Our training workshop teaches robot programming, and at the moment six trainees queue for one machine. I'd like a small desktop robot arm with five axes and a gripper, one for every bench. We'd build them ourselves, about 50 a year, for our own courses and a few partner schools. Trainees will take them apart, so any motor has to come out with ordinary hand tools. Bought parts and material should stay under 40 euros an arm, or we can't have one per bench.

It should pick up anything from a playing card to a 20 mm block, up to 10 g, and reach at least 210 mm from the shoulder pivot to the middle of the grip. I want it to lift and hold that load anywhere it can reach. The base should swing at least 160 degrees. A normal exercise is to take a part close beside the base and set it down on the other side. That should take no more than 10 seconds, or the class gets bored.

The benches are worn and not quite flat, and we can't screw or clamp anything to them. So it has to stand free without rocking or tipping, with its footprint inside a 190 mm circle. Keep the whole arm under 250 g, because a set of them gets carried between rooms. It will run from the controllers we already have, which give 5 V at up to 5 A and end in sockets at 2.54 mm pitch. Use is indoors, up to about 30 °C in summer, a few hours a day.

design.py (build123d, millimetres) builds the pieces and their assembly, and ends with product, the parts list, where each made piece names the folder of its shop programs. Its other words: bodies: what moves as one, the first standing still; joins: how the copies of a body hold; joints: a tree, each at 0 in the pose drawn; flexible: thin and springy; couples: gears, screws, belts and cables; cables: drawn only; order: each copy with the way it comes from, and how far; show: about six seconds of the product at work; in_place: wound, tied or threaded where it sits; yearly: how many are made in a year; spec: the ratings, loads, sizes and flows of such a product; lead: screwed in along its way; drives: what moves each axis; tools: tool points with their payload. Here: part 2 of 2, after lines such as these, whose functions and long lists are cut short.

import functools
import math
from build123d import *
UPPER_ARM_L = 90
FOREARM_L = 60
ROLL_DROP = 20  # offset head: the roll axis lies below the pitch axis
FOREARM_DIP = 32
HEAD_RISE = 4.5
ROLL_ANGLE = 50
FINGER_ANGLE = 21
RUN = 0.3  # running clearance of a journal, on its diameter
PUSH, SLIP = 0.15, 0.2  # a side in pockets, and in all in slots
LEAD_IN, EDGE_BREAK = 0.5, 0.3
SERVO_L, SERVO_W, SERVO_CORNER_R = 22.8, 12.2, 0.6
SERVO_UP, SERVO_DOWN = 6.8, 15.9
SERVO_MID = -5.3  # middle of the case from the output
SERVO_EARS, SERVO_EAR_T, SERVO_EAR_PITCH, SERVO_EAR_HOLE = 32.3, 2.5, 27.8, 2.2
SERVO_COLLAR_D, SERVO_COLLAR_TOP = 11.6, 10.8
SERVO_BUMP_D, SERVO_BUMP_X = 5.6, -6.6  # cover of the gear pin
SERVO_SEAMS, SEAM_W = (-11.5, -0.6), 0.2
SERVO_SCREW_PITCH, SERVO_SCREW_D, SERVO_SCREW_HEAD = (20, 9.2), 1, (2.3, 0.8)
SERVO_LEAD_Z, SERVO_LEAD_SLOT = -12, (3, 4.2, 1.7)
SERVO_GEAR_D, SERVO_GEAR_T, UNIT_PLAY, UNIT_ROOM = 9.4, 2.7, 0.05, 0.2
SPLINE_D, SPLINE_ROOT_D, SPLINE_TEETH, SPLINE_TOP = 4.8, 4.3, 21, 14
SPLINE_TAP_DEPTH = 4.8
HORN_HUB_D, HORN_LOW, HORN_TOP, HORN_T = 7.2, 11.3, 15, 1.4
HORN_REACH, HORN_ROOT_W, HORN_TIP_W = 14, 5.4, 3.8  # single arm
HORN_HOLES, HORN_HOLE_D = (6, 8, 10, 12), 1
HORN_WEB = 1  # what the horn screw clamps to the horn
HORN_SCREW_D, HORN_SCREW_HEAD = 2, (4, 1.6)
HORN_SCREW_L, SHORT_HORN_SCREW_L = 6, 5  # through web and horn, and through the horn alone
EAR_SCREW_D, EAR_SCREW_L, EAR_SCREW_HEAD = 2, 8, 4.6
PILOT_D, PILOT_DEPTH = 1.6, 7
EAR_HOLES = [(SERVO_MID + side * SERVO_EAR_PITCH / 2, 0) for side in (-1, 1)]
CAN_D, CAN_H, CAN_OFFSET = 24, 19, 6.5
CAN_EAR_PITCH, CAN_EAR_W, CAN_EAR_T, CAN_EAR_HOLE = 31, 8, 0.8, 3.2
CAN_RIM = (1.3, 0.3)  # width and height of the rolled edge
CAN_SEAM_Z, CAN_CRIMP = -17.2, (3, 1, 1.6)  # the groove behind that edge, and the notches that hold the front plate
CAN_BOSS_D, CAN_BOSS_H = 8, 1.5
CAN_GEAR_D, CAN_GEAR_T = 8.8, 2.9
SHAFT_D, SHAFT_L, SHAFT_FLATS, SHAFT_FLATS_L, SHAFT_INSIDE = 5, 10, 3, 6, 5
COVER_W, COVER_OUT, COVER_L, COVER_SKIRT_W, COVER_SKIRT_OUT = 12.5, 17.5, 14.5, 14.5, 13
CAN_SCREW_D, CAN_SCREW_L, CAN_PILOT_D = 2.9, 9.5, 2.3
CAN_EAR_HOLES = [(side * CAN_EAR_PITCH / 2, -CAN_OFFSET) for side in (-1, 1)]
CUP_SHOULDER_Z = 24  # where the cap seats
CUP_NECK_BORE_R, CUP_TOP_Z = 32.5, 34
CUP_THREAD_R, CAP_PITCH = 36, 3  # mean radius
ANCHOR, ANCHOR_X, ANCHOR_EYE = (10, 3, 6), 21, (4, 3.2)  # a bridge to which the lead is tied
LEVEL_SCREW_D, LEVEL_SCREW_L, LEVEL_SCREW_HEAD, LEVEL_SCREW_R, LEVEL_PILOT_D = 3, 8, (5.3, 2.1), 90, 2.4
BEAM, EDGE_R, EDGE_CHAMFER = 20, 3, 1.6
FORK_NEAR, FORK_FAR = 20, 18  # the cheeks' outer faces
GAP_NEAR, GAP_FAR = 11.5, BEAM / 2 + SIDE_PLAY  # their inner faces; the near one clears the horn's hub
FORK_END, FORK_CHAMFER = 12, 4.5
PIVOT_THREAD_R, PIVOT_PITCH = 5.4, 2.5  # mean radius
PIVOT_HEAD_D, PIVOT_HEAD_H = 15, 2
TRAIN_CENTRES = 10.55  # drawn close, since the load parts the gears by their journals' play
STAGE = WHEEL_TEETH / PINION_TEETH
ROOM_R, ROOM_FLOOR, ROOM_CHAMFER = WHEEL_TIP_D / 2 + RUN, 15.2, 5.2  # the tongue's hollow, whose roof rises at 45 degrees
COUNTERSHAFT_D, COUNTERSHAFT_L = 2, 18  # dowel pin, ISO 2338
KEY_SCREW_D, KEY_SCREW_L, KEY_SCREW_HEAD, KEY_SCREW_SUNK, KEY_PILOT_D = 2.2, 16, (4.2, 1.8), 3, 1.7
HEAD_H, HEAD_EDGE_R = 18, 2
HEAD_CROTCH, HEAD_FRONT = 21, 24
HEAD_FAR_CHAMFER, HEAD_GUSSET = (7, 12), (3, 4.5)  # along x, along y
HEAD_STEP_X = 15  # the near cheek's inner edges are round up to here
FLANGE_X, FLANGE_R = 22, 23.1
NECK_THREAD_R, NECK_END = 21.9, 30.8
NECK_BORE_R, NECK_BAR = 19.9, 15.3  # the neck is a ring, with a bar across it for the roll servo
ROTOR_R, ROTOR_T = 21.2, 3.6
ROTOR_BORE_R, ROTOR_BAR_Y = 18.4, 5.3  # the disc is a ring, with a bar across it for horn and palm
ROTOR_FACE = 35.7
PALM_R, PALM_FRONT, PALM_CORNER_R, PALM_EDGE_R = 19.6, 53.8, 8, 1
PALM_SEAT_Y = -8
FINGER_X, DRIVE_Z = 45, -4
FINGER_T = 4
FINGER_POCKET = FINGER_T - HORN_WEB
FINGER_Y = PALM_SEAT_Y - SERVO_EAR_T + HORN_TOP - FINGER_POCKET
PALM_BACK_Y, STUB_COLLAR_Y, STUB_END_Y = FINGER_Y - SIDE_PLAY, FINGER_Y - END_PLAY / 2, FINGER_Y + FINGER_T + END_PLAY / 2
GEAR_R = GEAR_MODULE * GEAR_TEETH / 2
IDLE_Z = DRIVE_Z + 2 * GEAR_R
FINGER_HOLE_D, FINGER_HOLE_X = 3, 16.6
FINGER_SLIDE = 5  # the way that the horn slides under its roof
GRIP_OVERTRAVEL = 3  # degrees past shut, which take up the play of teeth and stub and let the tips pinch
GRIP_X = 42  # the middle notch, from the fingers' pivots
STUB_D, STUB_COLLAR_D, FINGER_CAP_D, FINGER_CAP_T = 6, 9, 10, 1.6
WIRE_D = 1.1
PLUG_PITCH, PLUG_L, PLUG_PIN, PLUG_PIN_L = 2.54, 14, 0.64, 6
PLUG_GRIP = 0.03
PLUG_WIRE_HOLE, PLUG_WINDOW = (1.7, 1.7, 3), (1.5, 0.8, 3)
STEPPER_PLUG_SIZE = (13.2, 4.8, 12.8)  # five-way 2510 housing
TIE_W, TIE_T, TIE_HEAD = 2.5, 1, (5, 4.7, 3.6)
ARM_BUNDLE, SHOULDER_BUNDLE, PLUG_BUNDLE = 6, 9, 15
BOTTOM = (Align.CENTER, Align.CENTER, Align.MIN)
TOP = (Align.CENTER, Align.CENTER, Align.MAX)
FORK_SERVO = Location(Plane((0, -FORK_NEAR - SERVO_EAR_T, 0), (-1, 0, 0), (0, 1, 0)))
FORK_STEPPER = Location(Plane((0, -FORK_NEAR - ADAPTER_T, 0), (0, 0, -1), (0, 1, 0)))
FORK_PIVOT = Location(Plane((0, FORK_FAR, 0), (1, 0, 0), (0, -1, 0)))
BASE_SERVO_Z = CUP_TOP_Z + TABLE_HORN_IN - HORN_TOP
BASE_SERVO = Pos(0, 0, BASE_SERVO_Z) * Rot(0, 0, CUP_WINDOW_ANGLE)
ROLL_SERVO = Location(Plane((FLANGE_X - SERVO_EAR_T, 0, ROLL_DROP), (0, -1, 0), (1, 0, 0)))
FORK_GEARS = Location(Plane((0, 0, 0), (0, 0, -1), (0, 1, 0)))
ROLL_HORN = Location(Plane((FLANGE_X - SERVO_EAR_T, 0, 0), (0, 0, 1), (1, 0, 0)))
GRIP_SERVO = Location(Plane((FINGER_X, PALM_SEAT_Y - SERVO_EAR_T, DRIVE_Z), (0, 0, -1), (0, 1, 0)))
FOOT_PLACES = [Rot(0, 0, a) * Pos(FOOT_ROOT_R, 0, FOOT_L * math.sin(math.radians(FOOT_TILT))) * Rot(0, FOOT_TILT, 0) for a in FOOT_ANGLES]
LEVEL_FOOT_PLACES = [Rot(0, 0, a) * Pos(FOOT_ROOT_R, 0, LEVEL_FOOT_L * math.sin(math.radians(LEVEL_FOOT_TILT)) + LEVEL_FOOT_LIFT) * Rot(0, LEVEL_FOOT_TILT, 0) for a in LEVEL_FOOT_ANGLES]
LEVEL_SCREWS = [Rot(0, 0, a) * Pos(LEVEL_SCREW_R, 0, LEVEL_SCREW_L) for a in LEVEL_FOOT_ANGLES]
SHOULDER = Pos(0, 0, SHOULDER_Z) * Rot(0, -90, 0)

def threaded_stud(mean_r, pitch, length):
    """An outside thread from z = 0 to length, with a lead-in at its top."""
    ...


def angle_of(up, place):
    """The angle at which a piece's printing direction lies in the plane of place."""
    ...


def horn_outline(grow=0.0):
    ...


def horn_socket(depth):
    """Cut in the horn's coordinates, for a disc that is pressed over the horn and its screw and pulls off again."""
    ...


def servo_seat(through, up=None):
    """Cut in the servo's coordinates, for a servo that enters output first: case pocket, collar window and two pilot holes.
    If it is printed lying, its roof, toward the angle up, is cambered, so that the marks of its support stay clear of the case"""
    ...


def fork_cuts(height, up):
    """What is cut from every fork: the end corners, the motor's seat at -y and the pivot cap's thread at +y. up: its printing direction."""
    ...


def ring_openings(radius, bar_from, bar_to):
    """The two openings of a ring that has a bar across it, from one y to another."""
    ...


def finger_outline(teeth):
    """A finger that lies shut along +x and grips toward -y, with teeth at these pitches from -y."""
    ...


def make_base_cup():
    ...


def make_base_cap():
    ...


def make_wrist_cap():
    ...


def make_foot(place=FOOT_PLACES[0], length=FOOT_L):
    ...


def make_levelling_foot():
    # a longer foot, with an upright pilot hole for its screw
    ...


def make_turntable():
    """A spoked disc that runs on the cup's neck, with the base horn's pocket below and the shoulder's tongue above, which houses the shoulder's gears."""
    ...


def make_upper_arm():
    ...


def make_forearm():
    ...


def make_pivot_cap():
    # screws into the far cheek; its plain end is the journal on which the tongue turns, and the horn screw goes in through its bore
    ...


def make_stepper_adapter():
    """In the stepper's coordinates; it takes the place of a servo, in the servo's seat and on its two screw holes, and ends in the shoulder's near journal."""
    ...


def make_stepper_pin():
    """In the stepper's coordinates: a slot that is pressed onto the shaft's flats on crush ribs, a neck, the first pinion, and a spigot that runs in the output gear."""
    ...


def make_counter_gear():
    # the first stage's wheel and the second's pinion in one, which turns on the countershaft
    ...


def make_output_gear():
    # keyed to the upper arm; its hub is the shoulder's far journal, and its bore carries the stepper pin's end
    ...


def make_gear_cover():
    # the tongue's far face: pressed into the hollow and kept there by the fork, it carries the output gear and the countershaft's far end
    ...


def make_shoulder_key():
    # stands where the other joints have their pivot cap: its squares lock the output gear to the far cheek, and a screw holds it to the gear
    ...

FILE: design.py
def make_head_mount():
    """A fork for the pitch servo, and below it the flange with the roll servo's seat and the wrist cap's thread."""
    neck, seat, cuts = threaded_stud(NECK_THREAD_R, CAP_PITCH, NECK_END - HEAD_FRONT), servo_seat(NECK_END - FLANGE_X), fork_cuts(HEAD_H, (-1, 0, 0))
    upper, lower = ring_openings(NECK_BORE_R, -NECK_BAR / 2, NECK_BAR / 2).faces().sort_by(Axis.Y)
    flange = Plane.YZ.offset(FLANGE_X) * Pos(0, ROLL_DROP, 0)
    with BuildPart() as mount:
        with BuildSketch():
            Polygon((-FORK_END, -FORK_NEAR), (HEAD_FRONT, -FORK_NEAR), (HEAD_FRONT, FORK_FAR - HEAD_FAR_CHAMFER[1]), (HEAD_FRONT - HEAD_FAR_CHAMFER[0], FORK_FAR), (-FORK_END, FORK_FAR),
                    (-FORK_END, GAP_FAR), (HEAD_CROTCH - HEAD_GUSSET[0], GAP_FAR), (HEAD_CROTCH, GAP_FAR - HEAD_GUSSET[1]), (HEAD_CROTCH, -GAP_NEAR), (-FORK_END, -GAP_NEAR), align=None)
        extrude(amount=HEAD_H / 2, both=True)
        fillet([e for e in mount.edges().filter_by(Axis.X) if abs(e.center().Y - GAP_FAR) > 1], HEAD_EDGE_R)
        with Locations((HEAD_STEP_X, -GAP_NEAR, 0)):
            Box(HEAD_FRONT - HEAD_STEP_X, HEAD_EDGE_R, HEAD_H, align=(Align.MIN, Align.MAX, Align.CENTER))
        with Locations(flange):
            Cylinder(FLANGE_R, HEAD_FRONT - FLANGE_X, align=BOTTOM)
            with Locations((0, 0, HEAD_FRONT - FLANGE_X)):
                add(neck)
        for opening, start in ((upper, HEAD_FRONT), (lower, FLANGE_X)):  # the flange stays shut where it carries the fork
            with BuildSketch(Plane(flange).offset(start - FLANGE_X)):
                add(opening)
            extrude(amount=NECK_END - start, mode=Mode.SUBTRACT)
        for cut in [ROLL_SERVO * seat, *cuts]:
            add(cut, mode=Mode.SUBTRACT)
    return mount.part


def make_gripper_head():
    """Along the roll axis: the disc that turns in the wrist cap, and the palm that carries servo and fingers."""
    horn, seat = horn_socket(ROLL_HORN.position.X + HORN_TOP - NECK_END), servo_seat(PALM_BACK_Y - PALM_SEAT_Y, angle_of((1, 0, 0), GRIP_SERVO))
    openings = ring_openings(ROTOR_BORE_R, PALM_SEAT_Y, ROTOR_BAR_Y)
    with BuildPart() as head:
        with BuildSketch(Plane.XZ.offset(-PALM_SEAT_Y)) as palm:
            with Locations((ROTOR_FACE, 0)):
                Rectangle(PALM_FRONT - ROTOR_FACE, 2 * PALM_R - 0.4, align=(Align.MIN, Align.CENTER))
            fillet(palm.vertices().group_by(Axis.X)[-1], PALM_CORNER_R)
        extrude(amount=PALM_SEAT_Y - PALM_BACK_Y)
        fillet([e for e in head.edges().group_by(Axis.Y)[0] if e.center().X > ROTOR_FACE + 1], PALM_EDGE_R)
        with Locations(Plane.YZ):
            Cylinder(PALM_R, PALM_FRONT + 1, align=BOTTOM, mode=Mode.INTERSECT)
        with BuildSketch(Plane.XZ.offset(-PALM_BACK_Y)):  # stub for the idle finger
            with Locations((FINGER_X, IDLE_Z)):
                Circle(STUB_D / 2)
        extrude(amount=PALM_BACK_Y - STUB_END_Y)
        chamfer(head.edges().sort_by(Axis.Y)[-1], EDGE_BREAK)
        with Locations(Plane((FINGER_X, PALM_BACK_Y, IDLE_Z), z_dir=(0, 1, 0))):
            Cylinder(STUB_COLLAR_D / 2, STUB_COLLAR_Y - PALM_BACK_Y, align=BOTTOM)
        with Locations(Plane((FINGER_X, STUB_END_Y, IDLE_Z), z_dir=(0, 1, 0))):
            Hole(PILOT_D / 2, PILOT_DEPTH)
        with Locations(Plane.YZ.offset(NECK_END)):
            Cylinder(ROTOR_R, ROTOR_T, align=BOTTOM)
            Cylinder(PALM_R, ROTOR_FACE - NECK_END, align=BOTTOM)
        chamfer([e for e in head.edges().filter_by(GeomType.CIRCLE) if abs(e.radius - ROTOR_R) < 0.01], EDGE_BREAK)
        with BuildSketch(Plane.YZ.offset(NECK_END)):
            add(openings, rotation=-90)
        extrude(amount=ROTOR_FACE - NECK_END, mode=Mode.SUBTRACT)
        add(ROLL_HORN * horn, mode=Mode.SUBTRACT)
        add(GRIP_SERVO * seat, mode=Mode.SUBTRACT)
    return head.part


def make_drive_finger():
    """z = 0 faces the palm; the horn's arm slides in under a roof, and the horn screw clamps the finger to it."""
    outline, pocket = finger_outline((-0.5, 0.5, 1.5)), horn_outline(PUSH)
    with BuildPart(mode=Mode.PRIVATE) as seat:
        with BuildSketch():
            add(pocket)
            with Locations((-FINGER_SLIDE / 2, 0)):
                SlotCenterToCenter(FINGER_SLIDE, HORN_HUB_D + 2 * PUSH)
        extrude(amount=FINGER_POCKET)
        Cone(HORN_HUB_D / 2 + PUSH + LEAD_IN, HORN_HUB_D / 2, PUSH + LEAD_IN, align=BOTTOM)
        with Locations((HORN_REACH + PUSH - FINGER_SLIDE, 0, 0)):
            Box(HORN_REACH, HORN_HUB_D, FINGER_POCKET - HORN_T - SLIP, align=(Align.MIN, Align.CENTER, Align.MIN), mode=Mode.SUBTRACT)
    with BuildPart() as finger:
        extrude(outline, amount=FINGER_T)
        add(seat.part, mode=Mode.SUBTRACT)
        Hole(SERVO_EAR_HOLE / 2 + PUSH)
        with Locations((FINGER_HOLE_X, 0)):
            Hole(FINGER_HOLE_D / 2)
    return finger.part


def make_idle_finger():
    """z = 0 faces away from the palm."""
    outline = finger_outline(range(-1, 8))
    with BuildPart() as finger:
        extrude(outline, amount=FINGER_T)
        Hole((STUB_D + RUN) / 2)
        chamfer([e for e in finger.edges().filter_by(GeomType.CIRCLE) if abs(e.radius - (STUB_D + RUN) / 2) < 0.01], EDGE_BREAK)
    return finger.part


def make_finger_cap():
    # keeps the idle finger on its stub
    with BuildPart() as cap:
        Cylinder(FINGER_CAP_D / 2, FINGER_CAP_T, align=BOTTOM)
        chamfer(cap.edges().filter_by(GeomType.CIRCLE), EDGE_BREAK)
        Hole(SERVO_EAR_HOLE / 2)
    return cap.part


# ---- Bought pieces
def spline_outline(grow=0.0):
    radii = (SPLINE_D / 2 + grow, SPLINE_ROOT_D / 2 + grow)
    turns = [math.pi * k / SPLINE_TEETH for k in range(2 * SPLINE_TEETH)]
    return [(radii[k % 2] * math.cos(a), radii[k % 2] * math.sin(a)) for k, a in enumerate(turns)]


def make_servo_case():
    with BuildPart() as case:
        with BuildSketch(Plane.XY.offset(-SERVO_DOWN)):
            with Locations((SERVO_MID, 0)):
                RectangleRounded(SERVO_L, SERVO_W, SERVO_CORNER_R)
        extrude(amount=SERVO_DOWN + SERVO_UP)
        for z in SERVO_SEAMS:  # between floor, middle and lid
            with BuildSketch(Plane.XY.offset(z)):
                with Locations((SERVO_MID, 0)):
                    Rectangle(SERVO_L + 1, SERVO_W + 1)
                    RectangleRounded(SERVO_L - 2 * SEAM_W, SERVO_W - 2 * SEAM_W, SERVO_CORNER_R - SEAM_W, mode=Mode.SUBTRACT)
            extrude(amount=SEAM_W, mode=Mode.SUBTRACT)
        with BuildSketch():
            with Locations((SERVO_MID, 0)):
                RectangleRounded(SERVO_EARS, SERVO_W, SERVO_CORNER_R)
                with GridLocations(SERVO_EARS - 1, 0, 2, 1):
                    Rectangle(3, 1, mode=Mode.SUBTRACT)
            with Locations(*EAR_HOLES):
                Circle(SERVO_EAR_HOLE / 2, mode=Mode.SUBTRACT)
        extrude(amount=SERVO_EAR_T)
        with BuildSketch(Plane.XY.offset(SERVO_UP)):
            Circle(SERVO_COLLAR_D / 2)
            with Locations((SERVO_BUMP_X, 0)):
                Circle(SERVO_BUMP_D / 2)
        extrude(amount=SERVO_COLLAR_TOP - SERVO_UP)
        with Locations((0, 0, SERVO_COLLAR_TOP)):  # the output's bush, over the room for its gear
            Hole(SPLINE_D / 2 + UNIT_PLAY, SERVO_COLLAR_TOP - SERVO_UP)
        with Locations((0, 0, SERVO_UP)):
            Cylinder(SERVO_GEAR_D / 2 + UNIT_ROOM, SERVO_GEAR_T + 2 * UNIT_PLAY, align=BOTTOM, mode=Mode.SUBTRACT)
        with Locations(Pos(SERVO_MID, 0, -SERVO_DOWN) * Rot(180, 0, 0)):
            with GridLocations(*SERVO_SCREW_PITCH, 2, 2):
                CounterBoreHole(SERVO_SCREW_D / 2, SERVO_SCREW_HEAD[0] / 2 + UNIT_PLAY, SERVO_SCREW_HEAD[1], SERVO_DOWN)
        with Locations((SERVO_MID + SERVO_L / 2, 0, SERVO_LEAD_Z)):
            Box(*SERVO_LEAD_SLOT, mode=Mode.SUBTRACT)  # where the lead comes out
    return case.part


def make_servo_case_screws():
    with BuildPart() as screws:
        with Locations((SERVO_MID, 0, -SERVO_DOWN)):
            with GridLocations(*SERVO_SCREW_PITCH, 2, 2):
                Cylinder(SERVO_SCREW_HEAD[0] / 2, SERVO_SCREW_HEAD[1], align=BOTTOM)
                Cylinder(SERVO_SCREW_D / 2, SERVO_DOWN - 1, align=BOTTOM)
                Box(1.5, 0.35, 0.45, align=BOTTOM, mode=Mode.SUBTRACT)
                Box(0.35, 1.5, 0.45, align=BOTTOM, mode=Mode.SUBTRACT)
    return screws.part


def make_servo_output():
    with BuildPart() as output:
        with Locations((0, 0, SERVO_UP + UNIT_PLAY)):
            Cylinder(SERVO_GEAR_D / 2, SERVO_GEAR_T, align=BOTTOM)
            Cylinder(SPLINE_D / 2, HORN_LOW - SERVO_UP - PUSH, align=BOTTOM)
        with BuildSketch(Plane.XY.offset(SPLINE_TOP)):
            Polygon(*spline_outline(), align=None)
        extrude(amount=SERVO_COLLAR_TOP - SPLINE_TOP)
        with BuildSketch(Plane.XZ):  # lead-in of the spline
            Polygon((SPLINE_D / 2 - LEAD_IN, SPLINE_TOP), (SPLINE_D / 2 + LEAD_IN, SPLINE_TOP - 2 * LEAD_IN), (SPLINE_D / 2 + LEAD_IN, SPLINE_TOP), align=None)
        revolve(axis=Axis.Z, mode=Mode.SUBTRACT)
        with Locations((0, 0, SPLINE_TOP)):
            Hole(HORN_SCREW_D / 2, SPLINE_TAP_DEPTH)
    return output.part


def make_servo_horn():
    outline = horn_outline()
    with BuildPart() as horn:
        extrude(outline.moved(Pos(0, 0, HORN_TOP)), amount=-HORN_T)
        with Locations((0, 0, HORN_LOW)):
            Cylinder(HORN_HUB_D / 2, HORN_TOP - HORN_LOW, align=BOTTOM)
        with BuildSketch(Plane.XY.offset(HORN_LOW)):
            Polygon(*spline_outline(0.02), align=None)
        extrude(amount=SPLINE_TOP - HORN_LOW, mode=Mode.SUBTRACT)
        with Locations((0, 0, HORN_LOW)):
            Cone(SPLINE_D / 2 + EDGE_BREAK, SPLINE_ROOT_D / 2 - 0.1, 0.6, align=BOTTOM, mode=Mode.SUBTRACT)
        Hole(SERVO_EAR_HOLE / 2)
        with Locations(*[(x, 0) for x in HORN_HOLES]):
            Hole(HORN_HOLE_D / 2)
    return horn.part


def make_stepper_motor():
    with BuildPart() as motor:
        with Locations((0, -CAN_OFFSET, -CAN_H)):
            Cylinder(CAN_D / 2, CAN_H, align=BOTTOM)
            fillet(motor.edges().sort_by(Axis.Z)[0], 0.8)
            Cylinder(CAN_D / 2 - CAN_RIM[0], CAN_RIM[1], align=BOTTOM, mode=Mode.SUBTRACT)
        with Locations((0, -CAN_OFFSET, CAN_SEAM_Z)):
            Torus(CAN_D / 2, CAN_RIM[1], mode=Mode.SUBTRACT)
        with Locations((0, -CAN_OFFSET, 0)):
            with PolarLocations(CAN_D / 2, 4, 45):
                Box(CAN_CRIMP[1], CAN_CRIMP[0], CAN_CRIMP[2], align=TOP, mode=Mode.SUBTRACT)
        with BuildSketch():
            with Locations((0, -CAN_OFFSET)):
                SlotCenterToCenter(CAN_EAR_PITCH, CAN_EAR_W)
            with Locations(*CAN_EAR_HOLES):
                Circle(CAN_EAR_HOLE / 2, mode=Mode.SUBTRACT)
        extrude(amount=-CAN_EAR_T)
        Cylinder(CAN_BOSS_D / 2, CAN_BOSS_H, align=BOTTOM)
        with Locations((0, 0, CAN_BOSS_H)):  # the shaft's bush, over the room for its gear
            Hole(SHAFT_D / 2 + UNIT_PLAY, CAN_BOSS_H + SHAFT_INSIDE)
        with Locations((0, 0, -SHAFT_INSIDE)):
            Cylinder(CAN_GEAR_D / 2 + UNIT_ROOM, CAN_GEAR_T + 2 * UNIT_PLAY, align=BOTTOM, mode=Mode.SUBTRACT)
    return motor.part


def make_stepper_cover():
    with BuildPart() as cover:
        with Locations((0, -CAN_OFFSET, -1)):
            Box(COVER_W, COVER_OUT, COVER_L, align=(Align.CENTER, Align.MAX, Align.MAX))
            fillet(cover.edges(), 0.7)
            with Locations((0, 0, -COVER_L)):
                Box(COVER_SKIRT_W, COVER_SKIRT_OUT, COVER_L / 2, align=(Align.CENTER, Align.MAX, Align.MIN))
            with Locations((0, 0, -0.5)):
                Box(COVER_SKIRT_W, COVER_SKIRT_OUT - 1, 2, align=(Align.CENTER, Align.MAX, Align.MAX))
            Cylinder(CAN_D / 2, 2 * CAN_H, mode=Mode.SUBTRACT)
            with Locations((0, -COVER_OUT, -2)):
                Box(6, 4, 1.6, mode=Mode.SUBTRACT)  # where the wires come out
    return cover.part


def make_stepper_shaft():
    with BuildPart() as shaft:
        with Locations((0, 0, UNIT_PLAY - SHAFT_INSIDE)):
            Cylinder(CAN_GEAR_D / 2, CAN_GEAR_T, align=BOTTOM)
            Cylinder(SHAFT_D / 2, SHAFT_INSIDE + SHAFT_L - UNIT_PLAY, align=BOTTOM)
        with Locations(*[(0, side * (SHAFT_FLATS + SHAFT_D) / 2, SHAFT_L) for side in (-1, 1)]):
            Box(SHAFT_D, SHAFT_D, SHAFT_FLATS_L, align=TOP, mode=Mode.SUBTRACT)
    return shaft.part


def pan_screw(d, length, head_d, head_h, point, washer_d=0.0):
    """The head bears on z = 0, and the shank points to -z."""
    with BuildPart() as screw:
        Cylinder(head_d / 2, head_h, align=BOTTOM)
        fillet(screw.edges().sort_by(Axis.Z)[-1], head_h / 2)
        if washer_d:
            Cylinder(washer_d / 2, 0.4, align=BOTTOM)
        Cylinder(d / 2, length - point, align=TOP)
        with Locations((0, 0, -length)):
            Cone(max(d / 2 - point, d / 10), d / 2, point, align=BOTTOM)
        with Locations((0, 0, head_h)):
            Box(head_d * 0.55, d / 4, head_h * 0.6, align=TOP, mode=Mode.SUBTRACT)
            Box(d / 4, head_d * 0.55, head_h * 0.6, align=TOP, mode=Mode.SUBTRACT)
    return screw.part


def make_mounting_screw():
    return pan_screw(EAR_SCREW_D, EAR_SCREW_L, head_d=3.8, head_h=1.7, point=1.6, washer_d=EAR_SCREW_HEAD)


def make_horn_screw():
    return pan_screw(HORN_SCREW_D, HORN_SCREW_L, *HORN_SCREW_HEAD, point=0.25)


def make_short_horn_screw():
    return pan_screw(HORN_SCREW_D, SHORT_HORN_SCREW_L, *HORN_SCREW_HEAD, point=0.25)


def make_stepper_screw():
    return pan_screw(CAN_SCREW_D, CAN_SCREW_L, head_d=5.5, head_h=2.4, point=2.3)


def make_key_screw():
    return pan_screw(KEY_SCREW_D, KEY_SCREW_L, *KEY_SCREW_HEAD, point=1.8)


def make_levelling_screw():
    return pan_screw(LEVEL_SCREW_D, LEVEL_SCREW_L, *LEVEL_SCREW_HEAD, point=0.3)


def make_countershaft():
    with BuildPart() as pin:
        Cylinder(COUNTERSHAFT_D / 2, COUNTERSHAFT_L, align=BOTTOM)
        chamfer(pin.edges().filter_by(GeomType.CIRCLE), COUNTERSHAFT_D / 10)
    return pin.part


def cable_tie(bundle):
    """Drawn closed round a bundle along z; the head stands at +x, with the cut tail."""
    with BuildPart() as tie:
        with Locations((bundle / 2 + TIE_T / 2 + TIE_HEAD[2] / 2, 0, 0)):
            Box(TIE_HEAD[2], TIE_HEAD[0], TIE_HEAD[1])
        fillet(tie.edges(), 0.7)
        Cylinder(bundle / 2 + TIE_T, TIE_W)
        with Locations((bundle / 2, 0.8, 0)):
            Box(TIE_HEAD[2] + 2.5, TIE_T, TIE_W, align=(Align.MIN, Align.CENTER, Align.CENTER))
        Cylinder(bundle / 2, 2 * TIE_W, mode=Mode.SUBTRACT)
    return tie.part


def make_arm_cable_tie():
    return cable_tie(ARM_BUNDLE)


def make_bundle_cable_tie():
    return cable_tie(SHOULDER_BUNDLE)


def make_plug_cable_tie():
    return cable_tie(PLUG_BUNDLE)


def plug(size, ways, pins):
    """A crimp housing along z: the wires enter at z = 0, and the far end has pins or their sockets."""
    with BuildPart() as housing:
        Box(*size, align=BOTTOM)
        with GridLocations(PLUG_PITCH, 0, ways, 1):
            Box(*PLUG_WIRE_HOLE, align=BOTTOM, mode=Mode.SUBTRACT)
        with Locations((0, size[1] / 2, size[2] * 0.6)):  # windows of the contacts' latches
            with GridLocations(PLUG_PITCH, 0, ways, 1):
                Box(*PLUG_WINDOW, mode=Mode.SUBTRACT)
        with Locations((0, 0, size[2])):
            with GridLocations(PLUG_PITCH, 0, ways, 1):
                if pins:
                    Box(PLUG_PIN, PLUG_PIN, PLUG_PIN_L, align=BOTTOM)
                else:
                    Box(PLUG_PIN - PLUG_GRIP, PLUG_PIN - PLUG_GRIP, PLUG_PIN_L + LEAD_IN, align=TOP, mode=Mode.SUBTRACT)
    return housing.part


def make_servo_plug():
    return plug((3 * PLUG_PITCH, PLUG_PITCH, PLUG_L), 3, False)


def make_stepper_plug():
    return plug(STEPPER_PLUG_SIZE, 5, False)


def make_jumper_plug():
    return plug((3 * PLUG_PITCH, PLUG_PITCH, PLUG_L), 3, True)


def make_five_way_jumper_plug():
    return plug((5 * PLUG_PITCH, PLUG_PITCH, PLUG_L), 5, True)


# ---- The pose
ELBOW = SHOULDER * Pos(UPPER_ARM_L, 0, 0) * Rot(0, -90 - FOREARM_DIP, 0)
WRIST = ELBOW * Pos(FOREARM_L, 0, 0) * Rot(0, FOREARM_DIP + HEAD_RISE, 0)
ROLL = WRIST * Pos(0, 0, ROLL_DROP) * Rot(ROLL_ANGLE, 0, 0)
DRIVE_FINGER = ROLL * Pos(FINGER_X, FINGER_Y, DRIVE_Z) * Rot(-90, 0, 0) * Rot(0, 0, FINGER_ANGLE)
IDLE_FINGER = ROLL * Pos(FINGER_X, FINGER_Y + FINGER_T, IDLE_Z) * Rot(90, 0, 0) * Rot(0, 0, FINGER_ANGLE)
FINGER_CAP = ROLL * Pos(FINGER_X, STUB_END_Y, IDLE_Z) * Rot(-90, 0, 0)
STEPPER = SHOULDER * FORK_STEPPER
GEARS = SHOULDER * FORK_GEARS
COUNTER = GEARS * Pos(0, TRAIN_CENTRES, 0)
# base, elbow, wrist pitch, wrist roll, gripper
SERVOS = [BASE_SERVO, ELBOW * FORK_SERVO, WRIST * FORK_SERVO, WRIST * ROLL_SERVO, ROLL * GRIP_SERVO]
HORNS = [Pos(0, 0, BASE_SERVO_Z), SHOULDER * Pos(UPPER_ARM_L, 0, 0) * FORK_SERVO, ELBOW * Pos(FOREARM_L, 0, 0) * FORK_SERVO, ROLL * ROLL_HORN, DRIVE_FINGER * Pos(0, 0, FINGER_POCKET - HORN_TOP)]
HORN_SCREWS = [HORNS[k] * Pos(0, 0, HORN_TOP + HORN_WEB) for k in (1, 2, 4)]
SHORT_HORN_SCREWS = [HORNS[k] * Pos(0, 0, HORN_TOP) for k in (0, 3)]
EAR_SCREWS = [*[BASE_SERVO * Pos(x, y, SERVO_EAR_T) for x, y in EAR_HOLES],
              *[place * Pos(x, y, 0) * Rot(180, 0, 0) for place in [*SERVOS[1:], SHOULDER * FORK_SERVO] for x, y in EAR_HOLES],
              FINGER_CAP * Pos(0, 0, FINGER_CAP_T)]


def station(point, heading, across=(0, 0, 1)):
    """A place on the harness: z runs along the wires, and x across a flat lead."""
    heading, across = Vector(heading).normalized(), Vector(across)
    return Location(Plane(point, across - heading * across.dot(heading), heading))


def mated(place, length=PLUG_L):
    """Where a jumper's plug sits in the socket at place."""
    return place * Pos(0, 0, length + PLUG_L) * Rot(180, 0, 0)


BASE_TIE = BASE_SERVO * station((ANCHOR_X, 0, SERVO_LEAD_Z - 1.7), (1, 0, 0))
WRIST_TIE = station((-39.5, -33.5, 114), (1, 0, -0.3))
ELBOW_TIE = station((15, -34, 144), (0.35, 0.1, -1), (0.8, 0.6, 0))
SHOULDER_TIE = station((18.5, -34, 90), (0.2, 0, -1), (1, 0.2, 0))
PLUG_TIE = station((94, -22, 45), (1, 0, -0.3))
END_TIE = station((175, -22, 17), (1, 0, -0.25))
PLUG_STACK = station((62, -24, 53), (1, 0, -0.3))
# base, elbow, wrist pitch, wrist roll, gripper
SERVO_PLUGS = [station((98, -17, 47), (1, 0, -0.3), (0, 1, 0.6)), *[PLUG_STACK * Pos(0, k * 3.4, 0) for k in (-1, 1, 0)], station((15.5, -34, 123), (0.1, 0, -1), (0.4, 0.9, 0))]
STEPPER_PLUG = station((37.5, -20, 71), (1, 0, -0.4), (0.1, 1, 0.25))

# the jumpers' free ends lie on the table, for the controller
JUMPER_ENDS = [station((*point, PLUG_PITCH / 2), (*heading, 0), (-heading[1], heading[0], 0))
               for point, heading in (((232, 11), (-1, 0)), ((251, 96), (-0.6, 1)), ((262, 29), (-1, -0.1)), ((248, 20), (-1, 0)), ((224, 131), (0.55, 1)))]
STEPPER_END = station((230, -1, PLUG_PITCH / 2), (-1, 0, 0), (0, 1, 0))

if __name__ == "__main__":
    foot, pivot_cap, ear_screw, horn_screw, stepper_screw = make_foot(), make_pivot_cap(), make_mounting_screw(), make_horn_screw(), make_stepper_screw()
    case, case_screws, output, horn = make_servo_case(), make_servo_case_screws(), make_servo_output(), make_servo_horn()
    servo_plug, jumper_plug, five_way_plug = make_servo_plug(), make_jumper_plug(), make_five_way_jumper_plug()
    short_horn_screw, arm_tie, bundle_tie = make_short_horn_screw(), make_arm_cable_tie(), make_bundle_cable_tie()
    levelling_foot, levelling_screw = make_levelling_foot(), make_levelling_screw()
    assembly = Compound(children=[
        Location() * make_base_cup(),  # Base cup-1
        *[place * foot for place in FOOT_PLACES],  # Foot
        *[place * levelling_foot for place in LEVEL_FOOT_PLACES],  # Levelling foot
        Pos(0, 0, CUP_SHOULDER_Z) * make_base_cap(),  # Base cap-1
        Pos(0, 0, CUP_TOP_Z) * make_turntable(),  # Turntable-1
        SHOULDER * make_upper_arm(),  # Upper arm-1
        ELBOW * make_forearm(),  # Forearm-1
        WRIST * make_head_mount(),  # Head mount-1
        *[place * FORK_PIVOT * pivot_cap for place in (ELBOW, WRIST)],  # Pivot cap
        WRIST * Plane.YZ.offset(HEAD_FRONT).location * Pos(0, ROLL_DROP, 0) * make_wrist_cap(),  # Wrist cap-1
        ROLL * make_gripper_head(),  # Gripper head-1
        DRIVE_FINGER * make_drive_finger(),  # Drive finger-1
        IDLE_FINGER * make_idle_finger(),  # Idle finger-1
        FINGER_CAP * make_finger_cap(),  # Finger cap-1
        STEPPER * make_stepper_adapter(),  # Stepper adapter-1
        STEPPER * make_stepper_pin(),  # Stepper pin-1
        COUNTER * make_counter_gear(),  # Counter gear-1
        COUNTER * Pos(0, 0, -COUNTERSHAFT_L / 2) * make_countershaft(),  # Countershaft-1
        GEARS * make_output_gear(),  # Output gear-1
        GEARS * make_gear_cover(),  # Gear cover-1
        SHOULDER * FORK_PIVOT * make_shoulder_key(),  # Shoulder key-1
        SHOULDER * FORK_PIVOT * Pos(0, 0, KEY_SCREW_SUNK - PIVOT_HEAD_H) * Rot(180, 0, 0) * make_key_screw(),  # Key screw-1
        STEPPER * make_stepper_motor(),  # Stepper motor-1
        STEPPER * make_stepper_cover(),  # Stepper cover-1
        STEPPER * make_stepper_shaft(),  # Stepper shaft-1
        *[STEPPER * Pos(x, y, -CAN_EAR_T) * Rot(180, 0, 0) * stepper_screw for x, y in CAN_EAR_HOLES],  # Stepper screw
        *[place * case for place in SERVOS],  # Servo case
        *[place * case_screws for place in SERVOS],  # Servo case screws
        *[place * output for place in HORNS],  # Servo output
        *[place * horn for place in HORNS],  # Servo horn
        *[place * horn_screw for place in HORN_SCREWS],  # Horn screw
        *[place * short_horn_screw for place in SHORT_HORN_SCREWS],  # Short horn screw
        *[place * ear_screw for place in EAR_SCREWS],  # Mounting screw
        *[place * levelling_screw for place in LEVEL_SCREWS],  # Levelling screw
        *[place * servo_plug for place in SERVO_PLUGS],  # Servo plug
        *[place * jumper_plug for place in [*map(mated, SERVO_PLUGS), *JUMPER_ENDS]],  # Jumper plug
        STEPPER_PLUG * make_stepper_plug(),  # Stepper plug-1
        *[place * five_way_plug for place in (mated(STEPPER_PLUG, STEPPER_PLUG_SIZE[2]), STEPPER_END)],  # Five-way jumper plug
        *[place * arm_tie for place in (WRIST_TIE, ELBOW_TIE, BASE_TIE)],  # Arm cable tie
        *[place * bundle_tie for place in (SHOULDER_TIE, END_TIE)],  # Bundle cable tie
        PLUG_TIE * make_plug_cable_tie(),  # Plug cable tie-1
    ])

LIGHT_BLUE, DARK_BLUE = "#0cb9f5 plastic", "#0b1cb0 plastic"
SERVO = "hobby servo micro 9 g, plastic gears, 5 V, 0.18 N m"
STEPPER_UNIT = "small geared stepper 24BYJ48, 5 V, 25 ohm, 1:64, can 24 mm, shaft 5 mm"
# At the stepper's shaft: N m of pull-in at about 10 degrees a second, an estimate of what it holds at rest, and degrees a second without load
STEPPER_PULL_IN, STEPPER_HOLD, STEPPER_SPEED = 0.034, 0.06, 90
TRAIN_EFFICIENCY = 0.78  # greased, with friction 0.1: two meshes 0.93, the pin's spigot 0.93, the countershaft 0.97, the two journals 0.93
SHOULDER_RATIO, SHOULDER_GAIN = STAGE ** 2 - 1, STAGE ** 2 * TRAIN_EFFICIENCY - 1  # 6.37 in turns, and 4.75 in torque
HORN_SCREW_OF = {1: "Short horn screw-1", 2: "Horn screw-1", 3: "Horn screw-2", 4: "Short horn screw-2", 5: "Horn screw-3"}


def printed(name, finish=LIGHT_BLUE, material="PLA"):
    return {name: {"folder": name.lower().replace(" ", "_"), "material": material, "finish": finish}}


def at(place, *point):
    return list((place * Pos(*point or (0, 0, 0))).position)


def way(place, *vector):
    return list((place * Pos(*vector)).position - place.position)


def servo_unit(n):
    return [f"Servo case-{n}", f"Servo case screws-{n}", f"Servo output-{n}"]


def servo_fixed(n):
    return [f"Servo case-{n}", f"Servo case screws-{n}", f"Mounting screw-{2 * n - 1}", f"Mounting screw-{2 * n}"]


def servo_turning(n):
    return [f"Servo output-{n}", f"Servo horn-{n}", HORN_SCREW_OF[n]]


def servo_drive(joint, n):
    return {"joint": joint, "by": [f"Servo case-{n}", f"Servo output-{n}"], "rated": 0.09, "peak": 0.18, "speed": 600}


def fit_servo(n):
    """The servo, output first, and its two ear screws."""
    out = way(SERVOS[n - 1], 0, 0, -1)
    return [{"put": servo_unit(n), "from": out, "travel": 40}, {"put": servo_fixed(n)[2:], "from": out, "travel": 30}]


def press_horn(n):
    return {"put": [f"Servo horn-{n}"], "from": way(HORNS[n - 1], 0, 0, -1), "travel": 15}


def fit_horn_screw(n):
    return {"put": [HORN_SCREW_OF[n]], "from": way(HORNS[n - 1], 0, 0, 1), "travel": 40}


def fit_pivot_cap(n, place):
    return {"put": [f"Pivot cap-{n}"], "from": [0, 1, 0], "travel": 18, "lead": PIVOT_PITCH, "at": at(place)}


def connect(socket, jumper, place):
    return [{"put": [socket], "from": way(place, 1, 0, 0), "travel": 10}, {"put": [jumper], "from": way(place, 0, 0, 1), "travel": PLUG_PIN_L + 2}]


def flat_lead(colours, *route):
    """One cable for each core, side by side. A step of the route is (body, station[, pitch]) or (body, point), which the lead passes smoothly."""
    spots = [step[1].position if isinstance(step[1], Location) else Vector(step[1]) for step in route]
    cores, across = [[] for _ in colours], Vector()
    for k, (body, place, *pitch) in enumerate(route):
        if isinstance(place, Location):
            heading, wanted = Plane(place).z_dir, Plane(place).x_dir
            across = wanted if wanted.dot(across) >= 0 else -wanted
        else:
            heading = ((spots[k + 1] - spots[k]).normalized() + (spots[k] - spots[k - 1]).normalized()).normalized()
            across = (across - heading * across.dot(heading)).normalized()
        for n, core in enumerate(cores):
            core.append([body, list(spots[k] + across * (n - (len(colours) - 1) / 2) * (pitch[0] if pitch else WIRE_D)), list(heading)])
    return [{"d": WIRE_D, "finish": f"{colour} plastic", "through": core} for colour, core in zip(colours, cores)]


def leaving(n):
    return SERVOS[n - 1] * station((SERVO_MID + SERVO_L / 2 - 1, 0, SERVO_LEAD_Z), (1, 0, 0), (0, 1, 0))


def into(place, body="turntable"):
    return (body, place * Pos(0, 0, 1), PLUG_PITCH)


def out_of(place, body="turntable"):
    return (body, backward(place * Pos(0, 0, 1)), PLUG_PITCH)


def on_table(*points):
    return [("base", point) for point in points]


def backward(place):
    return place * Rot(180, 0, 0)


def layer(tie, y, x=0.0):
    return tie * Pos(x, y, 0)


BROWN, RED, ORANGE, YELLOW, GREEN, TEAL, BLUE, PURPLE, PINK, GREY = "#54323a", "#d2322d", "#f08a3c", "#d8dc50", "#1d9a62", "#128a94", "#1f50d2", "#7a3c96", "#d278c8", "#9aa4c0"
SERVO_CORES = (BROWN, RED, ORANGE)
# One rail: 5 V, 5 A from the controller's current-limited supply, which lies outside with its switch; that switch cuts all six drives, which draw 3.9 A at most.
# Each servo takes 5 V (0.7 A at stall), ground and a 50 Hz pulse on its own three-core lead, and has its driver and potentiometer inside.
# The stepper takes 5 V on its common wire; the controller's transistor array switches its four phases (0.2 A each) to ground.
# Two phases (2 W) are on only while it steps. At rest one is on (1 W), and none with the upper arm near upright, where the friction of its gears holds.
# There are no brakes, fans or other sensors; the shoulder counts its steps from upright, where a rod passes through its zero holes.
# The bundle rides with the upper arm down to the shoulder tie and trails from there. Base and shoulder draw about 100 mm from the loops on the table, which hold 130 or more.
cables = [
    # base servo: tied to the cup, out of its window, through a slack loop behind the drum and up to the bundle
    *flat_lead(("black", RED, "white"), ("base", leaving(1)), ("base", BASE_SERVO * station((ANCHOR_X, 0, SERVO_LEAD_Z), (1, 0, 0), (0, 1, 0))),
               *on_table((38, 1, 10), (44, 9, 10), (41, 21, 13), (33, 31, 13), (20, 40, 9), (5, 46, 6), (-3, 55, 2), (6, 63, 2), (20, 58, 6), (32, 47, 11), (44, 35, 12), (51, 19, 11), (50, 6, 13), (44, -8, 33)),
               ("turntable", (38, -16, 53)), ("turntable", (27, -26, 73)), ("upper arm", backward(layer(SHOULDER_TIE, -3.4))), ("upper arm", (16, -25, 94)), ("upper arm", (13.5, -14, 92)),
               ("upper arm", (13, -1, 89)), ("upper arm", (13, 3, 84)), ("upper arm", (13, -3, 82)), ("upper arm", (14, -14, 87)), ("upper arm", (18, -24, 86)),
               ("turntable", (27, -23.5, 75)), ("turntable", (38, -22, 64)), ("turntable", (55, -16, 57)), ("turntable", (77, -15, 54)), into(SERVO_PLUGS[0])),
    # elbow servo
    *flat_lead(SERVO_CORES, ("forearm", leaving(2)), ("forearm", (10.5, -34.5, 152.5)), ("forearm", layer(ELBOW_TIE, 0.6)), ("upper arm", (13, -44, 135)), ("upper arm", (10, -56, 122)),
               ("upper arm", (14, -46, 106)), ("upper arm", layer(SHOULDER_TIE, 0.4, 2)), ("turntable", (28, -29, 73)), ("turntable", (47, -21, 59)), into(SERVO_PLUGS[1])),
    # wrist pitch servo
    *flat_lead(SERVO_CORES, ("head", leaving(3)), ("head", layer(WRIST_TIE, 1.2)), ("head", (-29, -35, 109.5)), ("forearm", (-15, -36, 108)), ("forearm", (-3, -37, 113)), ("forearm", (2, -40, 129)),
               ("forearm", (5, -42, 144)), ("forearm", (10, -40, 152)), ("forearm", layer(ELBOW_TIE, 1.8)), ("upper arm", (7, -44, 134)), ("upper arm", (-1, -52, 125)), ("upper arm", (6, -45, 108)),
               ("upper arm", layer(SHOULDER_TIE, 2.8)), ("turntable", (26, -32, 72)), ("turntable", (46, -27, 59)), into(SERVO_PLUGS[2])),
    # wrist roll servo
    *flat_lead(SERVO_CORES, ("head", leaving(4)), ("head", (-58, -13, 96)), ("head", (-50, -21, 100)), ("head", (-45, -28, 107)), ("head", layer(WRIST_TIE, -1.2)), ("head", (-29, -32, 109)),
               ("forearm", (-15, -32, 109)), ("forearm", (-4, -34, 115)), ("forearm", (-1, -39, 129)), ("forearm", (2, -42, 142)), ("forearm", (9, -38, 150)), ("forearm", layer(ELBOW_TIE, -0.6)),
               ("upper arm", (23, -25, 127)), ("upper arm", (33, -14, 103)), ("upper arm", (23, -28, 97)), ("upper arm", layer(SHOULDER_TIE, 1.6, -1.5)), ("turntable", (28, -29, 70)), ("turntable", (46, -24, 58)), into(SERVO_PLUGS[3])),
    # gripper servo: an arch over the wrist leaves room for the roll
    *flat_lead(SERVO_CORES, ("gripper", leaving(5)), ("gripper", (-93, 2, 134)), ("gripper", (-86, 3, 145)), ("head", (-75, -1, 153)), ("head", (-62, -9, 157)), ("head", (-50, -17, 155)), ("head", (-43, -23, 147)),
               ("head", (-42, -28, 135)), ("head", (-43, -32, 121)), ("head", layer(WRIST_TIE, 0)), ("head", (-31, -36, 115)), ("forearm", (-23, -40, 121)), ("forearm", (-16, -43, 133)), ("forearm", (-13, -45, 144)),
               ("forearm", (-5, -44, 149)), ("forearm", (7, -41, 151)), ("forearm", layer(ELBOW_TIE, -1.8)), ("upper arm", (23, -23, 133)), ("upper arm", (23, -19, 126)), ("upper arm", (18, -29, 129)),
               into(SERVO_PLUGS[4], "upper arm")),
    # stepper
    *flat_lead((BLUE, PINK, YELLOW, ORANGE, RED), ("upper arm", STEPPER * station((0, 1 - CAN_OFFSET - COVER_OUT, -3), (0, -1, 0), (1, 0, 0))), ("upper arm", (2.5, -30, 91)), ("upper arm", (8.5, -32, 95.5)),
               ("upper arm", (15, -32, 95)), ("upper arm", layer(SHOULDER_TIE, -2)), ("turntable", (24, -28, 80)), ("turntable", (31, -22, 74.5)), into(STEPPER_PLUG)),
    # jumpers to the controller, each with its slack loop on the table
    *flat_lead((GREY, PURPLE, PINK), out_of(mated(SERVO_PLUGS[0])), ("base", (150, -19, 29)), ("base", layer(END_TIE, -3.2)),
               *on_table((205, -23, 8), (250, -26, 2), (290, -21, 2), (304, -6, 2), (290, 9, 2), (260, 11, 2)), into(JUMPER_ENDS[0], "base")),
    *flat_lead((BLUE, GREEN, YELLOW), out_of(mated(SERVO_PLUGS[1])), ("turntable", (120, -21, 36)), ("base", (149, -21, 25)), ("base", layer(END_TIE, -0.6)),
               *on_table((215, -20, 13), (255, -20, 9), (300, -22, 6), (332, -8, 5), (324, 16, 5), (292, 24, 5), (274, 34, 5), (268, 50, 4), (264, 74, 2)), into(JUMPER_ENDS[1], "base")),
    *flat_lead((ORANGE, RED, BROWN), out_of(mated(SERVO_PLUGS[2])), ("turntable", (120, -26, 34)), ("base", (149, -27, 22)), ("base", layer(END_TIE, 3.2)),
               *on_table((203, -31, 7), (250, -37, 2), (298, -31, 2), (318, -2, 2), (304, 27, 2), (282, 31, 2)), into(JUMPER_ENDS[2], "base")),
    *flat_lead((GREY, PURPLE, "black"), out_of(mated(SERVO_PLUGS[3])), ("turntable", (120, -23, 35)), ("base", (149, -23, 24)), ("base", layer(END_TIE, 1.9)),
               *on_table((204, -27, 7), (250, -31, 2), (294, -26, 2), (311, -4, 2), (297, 17, 2), (272, 20, 2)), into(JUMPER_ENDS[3], "base")),
    *flat_lead((TEAL, YELLOW, ORANGE), out_of(mated(SERVO_PLUGS[4]), "upper arm"), ("upper arm", layer(SHOULDER_TIE, -0.8)), ("turntable", (29, -32, 72)), ("turntable", (46, -30, 56)), ("turntable", (62, -27, 46)),
               ("turntable", layer(PLUG_TIE, 1, -5.5)), ("base", (135, -23, 27)), ("base", layer(END_TIE, -1.9)),
               *on_table((205, -17, 15), (245, -17, 11), (276, -16, 9), (288, -4, 8), (275, 5, 7), (248, 5, 7), (231, 11, 7), (225, 28, 7), (227, 61, 4), (216, 96, 2)), into(JUMPER_ENDS[4], "base")),
    *flat_lead((BLUE, PURPLE, GREY, "white", PINK), out_of(mated(STEPPER_PLUG, STEPPER_PLUG_SIZE[2])), ("turntable", (77, -21, 56)), ("turntable", layer(PLUG_TIE, 0, 5.8)), ("turntable", (122, -23, 41)),
               ("base", (150, -22, 28)), ("base", layer(END_TIE, 0.6)), *on_table((205, -20, 10), (250, -21, 3), (286, -17, 3), (297, -7, 3), (286, 1, 3), (258, -1, 2)), into(STEPPER_END, "base")),
]

product = {
    "name": "Printed servo arm with gripper",
    "yearly": 50,
    "pieces": {
        **printed("Base cup"), **printed("Foot"), **printed("Levelling foot"), **printed("Base cap"), **printed("Turntable"), **printed("Upper arm"), **printed("Forearm"),
        **printed("Head mount"), **printed("Pivot cap"), **printed("Wrist cap"), **printed("Gripper head"), **printed("Drive finger"),
        **printed("Idle finger"), **printed("Finger cap"), **printed("Counter gear"), **printed("Output gear"), **printed("Gear cover"), **printed("Shoulder key"),
        # these two touch the stepper, whose can reaches about 55 C while it holds
        **printed("Stepper pin", DARK_BLUE, "PETG"), **printed("Stepper adapter", DARK_BLUE, "PETG"),
        "Servo case": {"bought": SERVO, "material": "PC", "finish": "#101c96 plastic", "grams": 8.1},
        "Servo case screws": {"bought": SERVO, "material": "steel", "finish": "nickel", "grams": 0.4},
        "Servo output": {"bought": SERVO, "material": "acetal (POM)", "finish": "white plastic", "grams": 0.5,
                         "threads": [{"male": False, "d": HORN_SCREW_D, "pitch": 0.4, "from": [0, 0, SPLINE_TOP], "to": [0, 0, SPLINE_TOP - SPLINE_TAP_DEPTH]}]},
        "Servo horn": {"bought": "micro servo horn, single arm, 21 teeth", "material": "acetal (POM)", "finish": "white plastic", "grams": 0.3},
        "Horn screw": {"bought": "ISO7045 M2x6"},
        "Short horn screw": {"bought": "ISO7045 M2x5"},
        "Mounting screw": {"bought": "micro servo mounting screw 2 x 8, self-tapping, washer pan head", "material": "steel", "finish": "nickel", "grams": 0.3,
                           "threads": [{"male": True, "d": EAR_SCREW_D, "pitch": -0.9, "from": [0, 0, 0], "to": [0, 0, -EAR_SCREW_L]}]},
        "Levelling screw": {"bought": "thread-forming screw for plastics 3 x 8, pan head, flat end", "material": "steel", "finish": "nickel", "grams": 0.7,
                            "threads": [{"male": True, "d": LEVEL_SCREW_D, "pitch": -1.34, "from": [0, 0, 0], "to": [0, 0, -LEVEL_SCREW_L]}]},
        "Stepper motor": {"bought": STEPPER_UNIT, "material": "zinc steel", "finish": "zinc steel", "grams": 25},
        "Stepper cover": {"bought": STEPPER_UNIT, "material": "PA6", "finish": "white plastic", "grams": 1},
        "Stepper shaft": {"bought": STEPPER_UNIT, "material": "brass", "finish": "brass", "grams": 2},
        "Stepper screw": {"bought": "TAPPING 2.9x9.5"},
        "Key screw": {"bought": "TAPPING 2.2x16"},
        "Countershaft": {"bought": "ISO2338 2x18"},
        "Servo plug": {"bought": "servo lead plug, female, 3 ways, 2.54 mm pitch, 3 A", "material": "PBT-GF30", "finish": "black plastic", "grams": 0.4},
        "Jumper plug": {"bought": "jumper lead plug, male, 3 ways, 2.54 mm pitch, 3 A", "material": "PBT-GF30", "finish": "black plastic", "grams": 0.5},
        "Stepper plug": {"bought": "2510 plug, female, 5 ways, 2.54 mm pitch, 3 A", "material": "PA6", "finish": "white plastic", "grams": 0.6},
        "Five-way jumper plug": {"bought": "jumper lead plug, male, 5 ways, 2.54 mm pitch, 3 A", "material": "PBT-GF30", "finish": "black plastic", "grams": 0.8},
        **{name: {"bought": "cable tie 2.5 x 100, nylon, 80 N", "material": "pa66", "finish": "natural white nylon", "grams": 0.2, "flexible": True}
           for name in ("Arm cable tie", "Bundle cable tie", "Plug cable tie")},
    },
    "bodies": {
        "base": ["Base cup-1", "Foot-1", "Foot-2", "Foot-3", "Levelling foot-1", "Levelling foot-2", "Levelling screw-1", "Levelling screw-2", "Base cap-1", "Arm cable tie-3", *servo_fixed(1)],
        "turntable": ["Turntable-1", *servo_turning(1), "Gear cover-1", "Countershaft-1",
                      "Plug cable tie-1", "Stepper plug-1", "Five-way jumper plug-1", *[f"{name}-{n}" for name in ("Servo plug", "Jumper plug") for n in range(1, 5)]],
        "upper arm": ["Upper arm-1", "Output gear-1", "Shoulder key-1", "Key screw-1", "Stepper adapter-1", "Mounting screw-11", "Mounting screw-12", "Stepper motor-1", "Stepper cover-1",
                      "Stepper screw-1", "Stepper screw-2", *servo_turning(2), "Bundle cable tie-1", "Servo plug-5", "Jumper plug-5"],
        "counter gear": ["Counter gear-1"],
        "stepper shaft": ["Stepper shaft-1", "Stepper pin-1"],
        "forearm": ["Forearm-1", "Pivot cap-1", "Arm cable tie-2", *servo_fixed(2), *servo_turning(3)],
        "head": ["Head mount-1", "Pivot cap-2", "Wrist cap-1", "Arm cable tie-1", *servo_fixed(3), *servo_fixed(4)],
        "gripper": ["Gripper head-1", *servo_turning(4), *servo_fixed(5), "Finger cap-1", "Mounting screw-13"],
        "drive finger": ["Drive finger-1", *servo_turning(5)],
        "idle finger": ["Idle finger-1"],
    },
    "joins": [
        *[[f"Foot-{n}", "Base cup-1", "snap"] for n in (1, 2, 3)],
        *[[f"Levelling foot-{n}", "Base cup-1", "snap"] for n in (1, 2)],
        ["Stepper shaft-1", "Stepper pin-1", "press"], ["Gear cover-1", "Turntable-1", "press"],
        ["Shoulder key-1", "Upper arm-1", "press"], ["Shoulder key-1", "Output gear-1", "press"],
        *[[f"Servo horn-{n + 1}", host, "press"] for n, host in enumerate(("Turntable-1", "Upper arm-1", "Forearm-1", "Gripper head-1"))],
        *[[f"Servo plug-{n}", f"Jumper plug-{n}", "press"] for n in range(1, 6)], ["Stepper plug-1", "Five-way jumper plug-1", "press"],
    ],
    # The servos turn 180 degrees. The shoulder ends just before the adapter meets the turntable. The grip is commanded past where the fingertips meet, so that they pinch.
    "joints": [
        {"name": "base", "type": "hinge", "on": "base", "moves": "turntable", "at": [0, 0, CUP_TOP_Z], "axis": [0, 0, 1], "range": [-90, 90]},
        {"name": "shoulder", "type": "hinge", "on": "turntable", "moves": "upper arm", "at": at(SHOULDER), "axis": [0, 1, 0], "range": [-80, 80]},
        {"name": "counter gear", "type": "hinge", "on": "turntable", "moves": "counter gear", "at": at(COUNTER), "axis": [0, 1, 0]},
        {"name": "stepper shaft", "type": "hinge", "on": "upper arm", "moves": "stepper shaft", "at": at(STEPPER), "axis": [0, 1, 0]},
        {"name": "elbow", "type": "hinge", "on": "upper arm", "moves": "forearm", "at": at(ELBOW), "axis": [0, 1, 0], "range": [-10, 170]},
        {"name": "wrist pitch", "type": "hinge", "on": "forearm", "moves": "head", "at": at(WRIST), "axis": [0, 1, 0], "range": [-92, 88]},
        {"name": "wrist roll", "type": "hinge", "on": "head", "moves": "gripper", "at": at(ROLL, NECK_END, 0, 0), "axis": way(ROLL, 1, 0, 0), "range": [-90, 90]},
        {"name": "grip", "type": "hinge", "on": "gripper", "moves": "drive finger", "at": at(DRIVE_FINGER), "axis": way(ROLL, 0, 1, 0), "range": [-FINGER_ANGLE - GRIP_OVERTRAVEL, 20]},
        {"name": "idle finger", "type": "hinge", "on": "gripper", "moves": "idle finger", "at": at(IDLE_FINGER), "axis": way(ROLL, 0, 1, 0), "range": [-20, FINGER_ANGLE + GRIP_OVERTRAVEL]},
    ],
    "couples": [
        {"follows": "counter gear", "drive": "shoulder", "ratio": -STAGE, "between": ["Counter gear-1", "Output gear-1"]},
        # the stepper rides on the arm that it turns, so its shaft makes one turn less in the motor than against the turntable
        {"follows": "stepper shaft", "drive": "counter gear", "ratio": -SHOULDER_RATIO / STAGE, "between": ["Stepper pin-1", "Counter gear-1"]},
        {"follows": "idle finger", "drive": "grip", "ratio": -1, "between": ["Idle finger-1", "Drive finger-1"]},
    ],
    "drives": [
        servo_drive("base", 1),
        {"joint": "shoulder", "by": ["Stepper motor-1", "Stepper shaft-1"],
         "rated": round(STEPPER_PULL_IN * SHOULDER_GAIN, 2), "peak": round(STEPPER_HOLD * SHOULDER_GAIN, 2), "speed": round(STEPPER_SPEED / SHOULDER_RATIO)},
        servo_drive("elbow", 2), servo_drive("wrist pitch", 3), servo_drive("wrist roll", 4), servo_drive("grip", 5),
    ],
    "tools": [{"on": "Gripper head-1", "at": at(ROLL, FINGER_X + GRIP_X, FINGER_Y + FINGER_T / 2, DRIVE_Z + GEAR_R), "payload_kg": 0.01}],
    "cables": cables,
    "order": [
        {"put": ["Base cup-1"]},
        *[{"put": [f"Foot-{n + 1}"], "from": way(place, 1, 0, 0), "travel": 20} for n, place in enumerate(FOOT_PLACES)],
        *[{"put": [f"Levelling foot-{n + 1}"], "from": way(place, 1, 0, 0), "travel": 20} for n, place in enumerate(LEVEL_FOOT_PLACES)],
        {"put": ["Levelling screw-1", "Levelling screw-2"], "from": [0, 0, 1], "travel": 20},
        # the base servo goes down beside its posts and then across, so that its lead enters the notch
        {"put": servo_unit(1), "path": [way(BASE_SERVO, 0, SERVO_W / 2, 0), [0, 0, 40]]},
        {"put": servo_fixed(1)[2:], "from": [0, 0, 1], "travel": 30},
        {"put": ["Arm cable tie-3"], "in_place": "tied"},
        {"put": ["Servo horn-1"], "from": [0, 0, 1], "travel": 15},
        fit_horn_screw(1),
        {"group": "turntable", "steps": [
            {"put": ["Turntable-1"]},
            # the counter gear goes in above its place and drops into its well
            {"put": ["Counter gear-1"], "path": [[0, 0, ROOM_R / 2], [0, BEAM, 0]]},
            *[{"put": [copy], "from": [0, 1, 0], "travel": BEAM} for copy in ("Countershaft-1", "Output gear-1", "Gear cover-1")],
        ]},
        {"put": ["@turntable"], "from": [0, 0, 1], "travel": 15},
        {"put": ["Base cap-1"], "from": [0, 0, 1], "travel": 48, "lead": CAP_PITCH, "at": [0, 0, CUP_SHOULDER_Z]},
        {"group": "upper arm", "steps": [{"put": ["Upper arm-1"]}, press_horn(2)]},
        {"put": ["@upper arm"], "from": [0, 0, 1], "travel": 30},
        {"put": ["Stepper adapter-1"], "from": [0, -1, 0], "travel": 25},
        {"put": ["Mounting screw-11", "Mounting screw-12"], "from": [0, -1, 0], "travel": 25},
        {"put": ["Shoulder key-1"], "from": [0, 1, 0], "travel": 20},
        {"put": ["Key screw-1"], "from": [0, 1, 0], "travel": 25},
        {"group": "stepper", "steps": [{"put": ["Stepper motor-1", "Stepper cover-1", "Stepper shaft-1"]}, {"put": ["Stepper pin-1"], "from": [0, 1, 0], "travel": 15}]},
        {"put": ["@stepper"], "from": [0, -1, 0], "travel": 30},
        {"put": ["Stepper screw-1", "Stepper screw-2"], "from": [0, -1, 0], "travel": 30},
        {"group": "forearm", "steps": [{"put": ["Forearm-1"]}, press_horn(3)]},
        {"put": ["@forearm"], "from": way(ELBOW, 1, 0, 0), "travel": 40},
        # the pivot cap goes in first and hangs the link on its axis; the servo then finds its horn, and the horn screw passes through the cap
        fit_pivot_cap(1, ELBOW), *fit_servo(2), fit_horn_screw(2),
        {"group": "drive finger", "steps": [{"put": ["Drive finger-1"]}, {"put": ["Servo horn-5"], "path": [way(HORNS[4], -FINGER_SLIDE, 0, 0), way(HORNS[4], 0, 0, -15)]}]},
        {"group": "head", "steps": [
            {"put": ["Head mount-1"]},
            *fit_servo(4),
            {"put": ["Servo horn-4"], "from": way(ROLL, 1, 0, 0), "travel": 15},
            fit_horn_screw(4),
            {"put": ["Gripper head-1"], "from": way(ROLL, 1, 0, 0), "travel": 15},
            {"put": ["Wrist cap-1"], "from": way(ROLL, 1, 0, 0), "travel": 33, "lead": CAP_PITCH, "at": at(ROLL)},
            *fit_servo(5),
            {"put": ["@drive finger"], "from": way(ROLL, 0, 1, 0), "travel": 30},
            fit_horn_screw(5),
            {"put": ["Idle finger-1"], "path": [way(ROLL, 0, FINGER_T + 1, 0), way(ROLL, 30, 0, 0)]},
            {"put": ["Finger cap-1"], "from": way(ROLL, 0, 1, 0), "travel": 25},
            {"put": ["Mounting screw-13"], "from": way(ROLL, 0, 1, 0), "travel": 25},
        ]},
        {"put": ["@head"], "from": way(WRIST, 1, 0, 0), "travel": 40},
        fit_pivot_cap(2, WRIST), *fit_servo(3), fit_horn_screw(3),
        *[step for n in (2, 4, 3, 1, 5) for step in connect(f"Servo plug-{n}", f"Jumper plug-{n}", SERVO_PLUGS[n - 1])],
        *connect("Stepper plug-1", "Five-way jumper plug-1", STEPPER_PLUG),
        {"put": ["Five-way jumper plug-2", *[f"Jumper plug-{n}" for n in range(6, 11)]], "from": [0, 0, 1], "travel": 10},
        *[{"put": [tie], "in_place": "tied"} for tie in ("Arm cable tie-1", "Arm cable tie-2", "Bundle cable tie-1", "Plug cable tie-1", "Bundle cable tie-2")],
    ],
    "show": [
        # the part is taken and set down just outside the feet
        {"move": {"base": 60, "elbow": 14, "wrist pitch": -36, "wrist roll": 40}, "seconds": 1},
        {"move": {"shoulder": -13}, "seconds": 1.5},
        {"move": {"elbow": -6}, "seconds": 0.3},
        {"move": {"grip": -12}, "seconds": 0.3},
        {"move": {"elbow": 14}, "seconds": 0.3},
        {"move": {"base": -60}, "seconds": 1},
        {"move": {"elbow": -6}, "seconds": 0.3},
        {"move": {"grip": 12}, "seconds": 0.3},
        {"move": {"shoulder": 0, "elbow": 20}, "seconds": 1.5},
        {"move": {"base": 0, "elbow": 0, "wrist pitch": 0, "wrist roll": 0, "grip": 0}, "seconds": 1},
    ],
    "spec": {"grams": 232, "volts": 5},
}
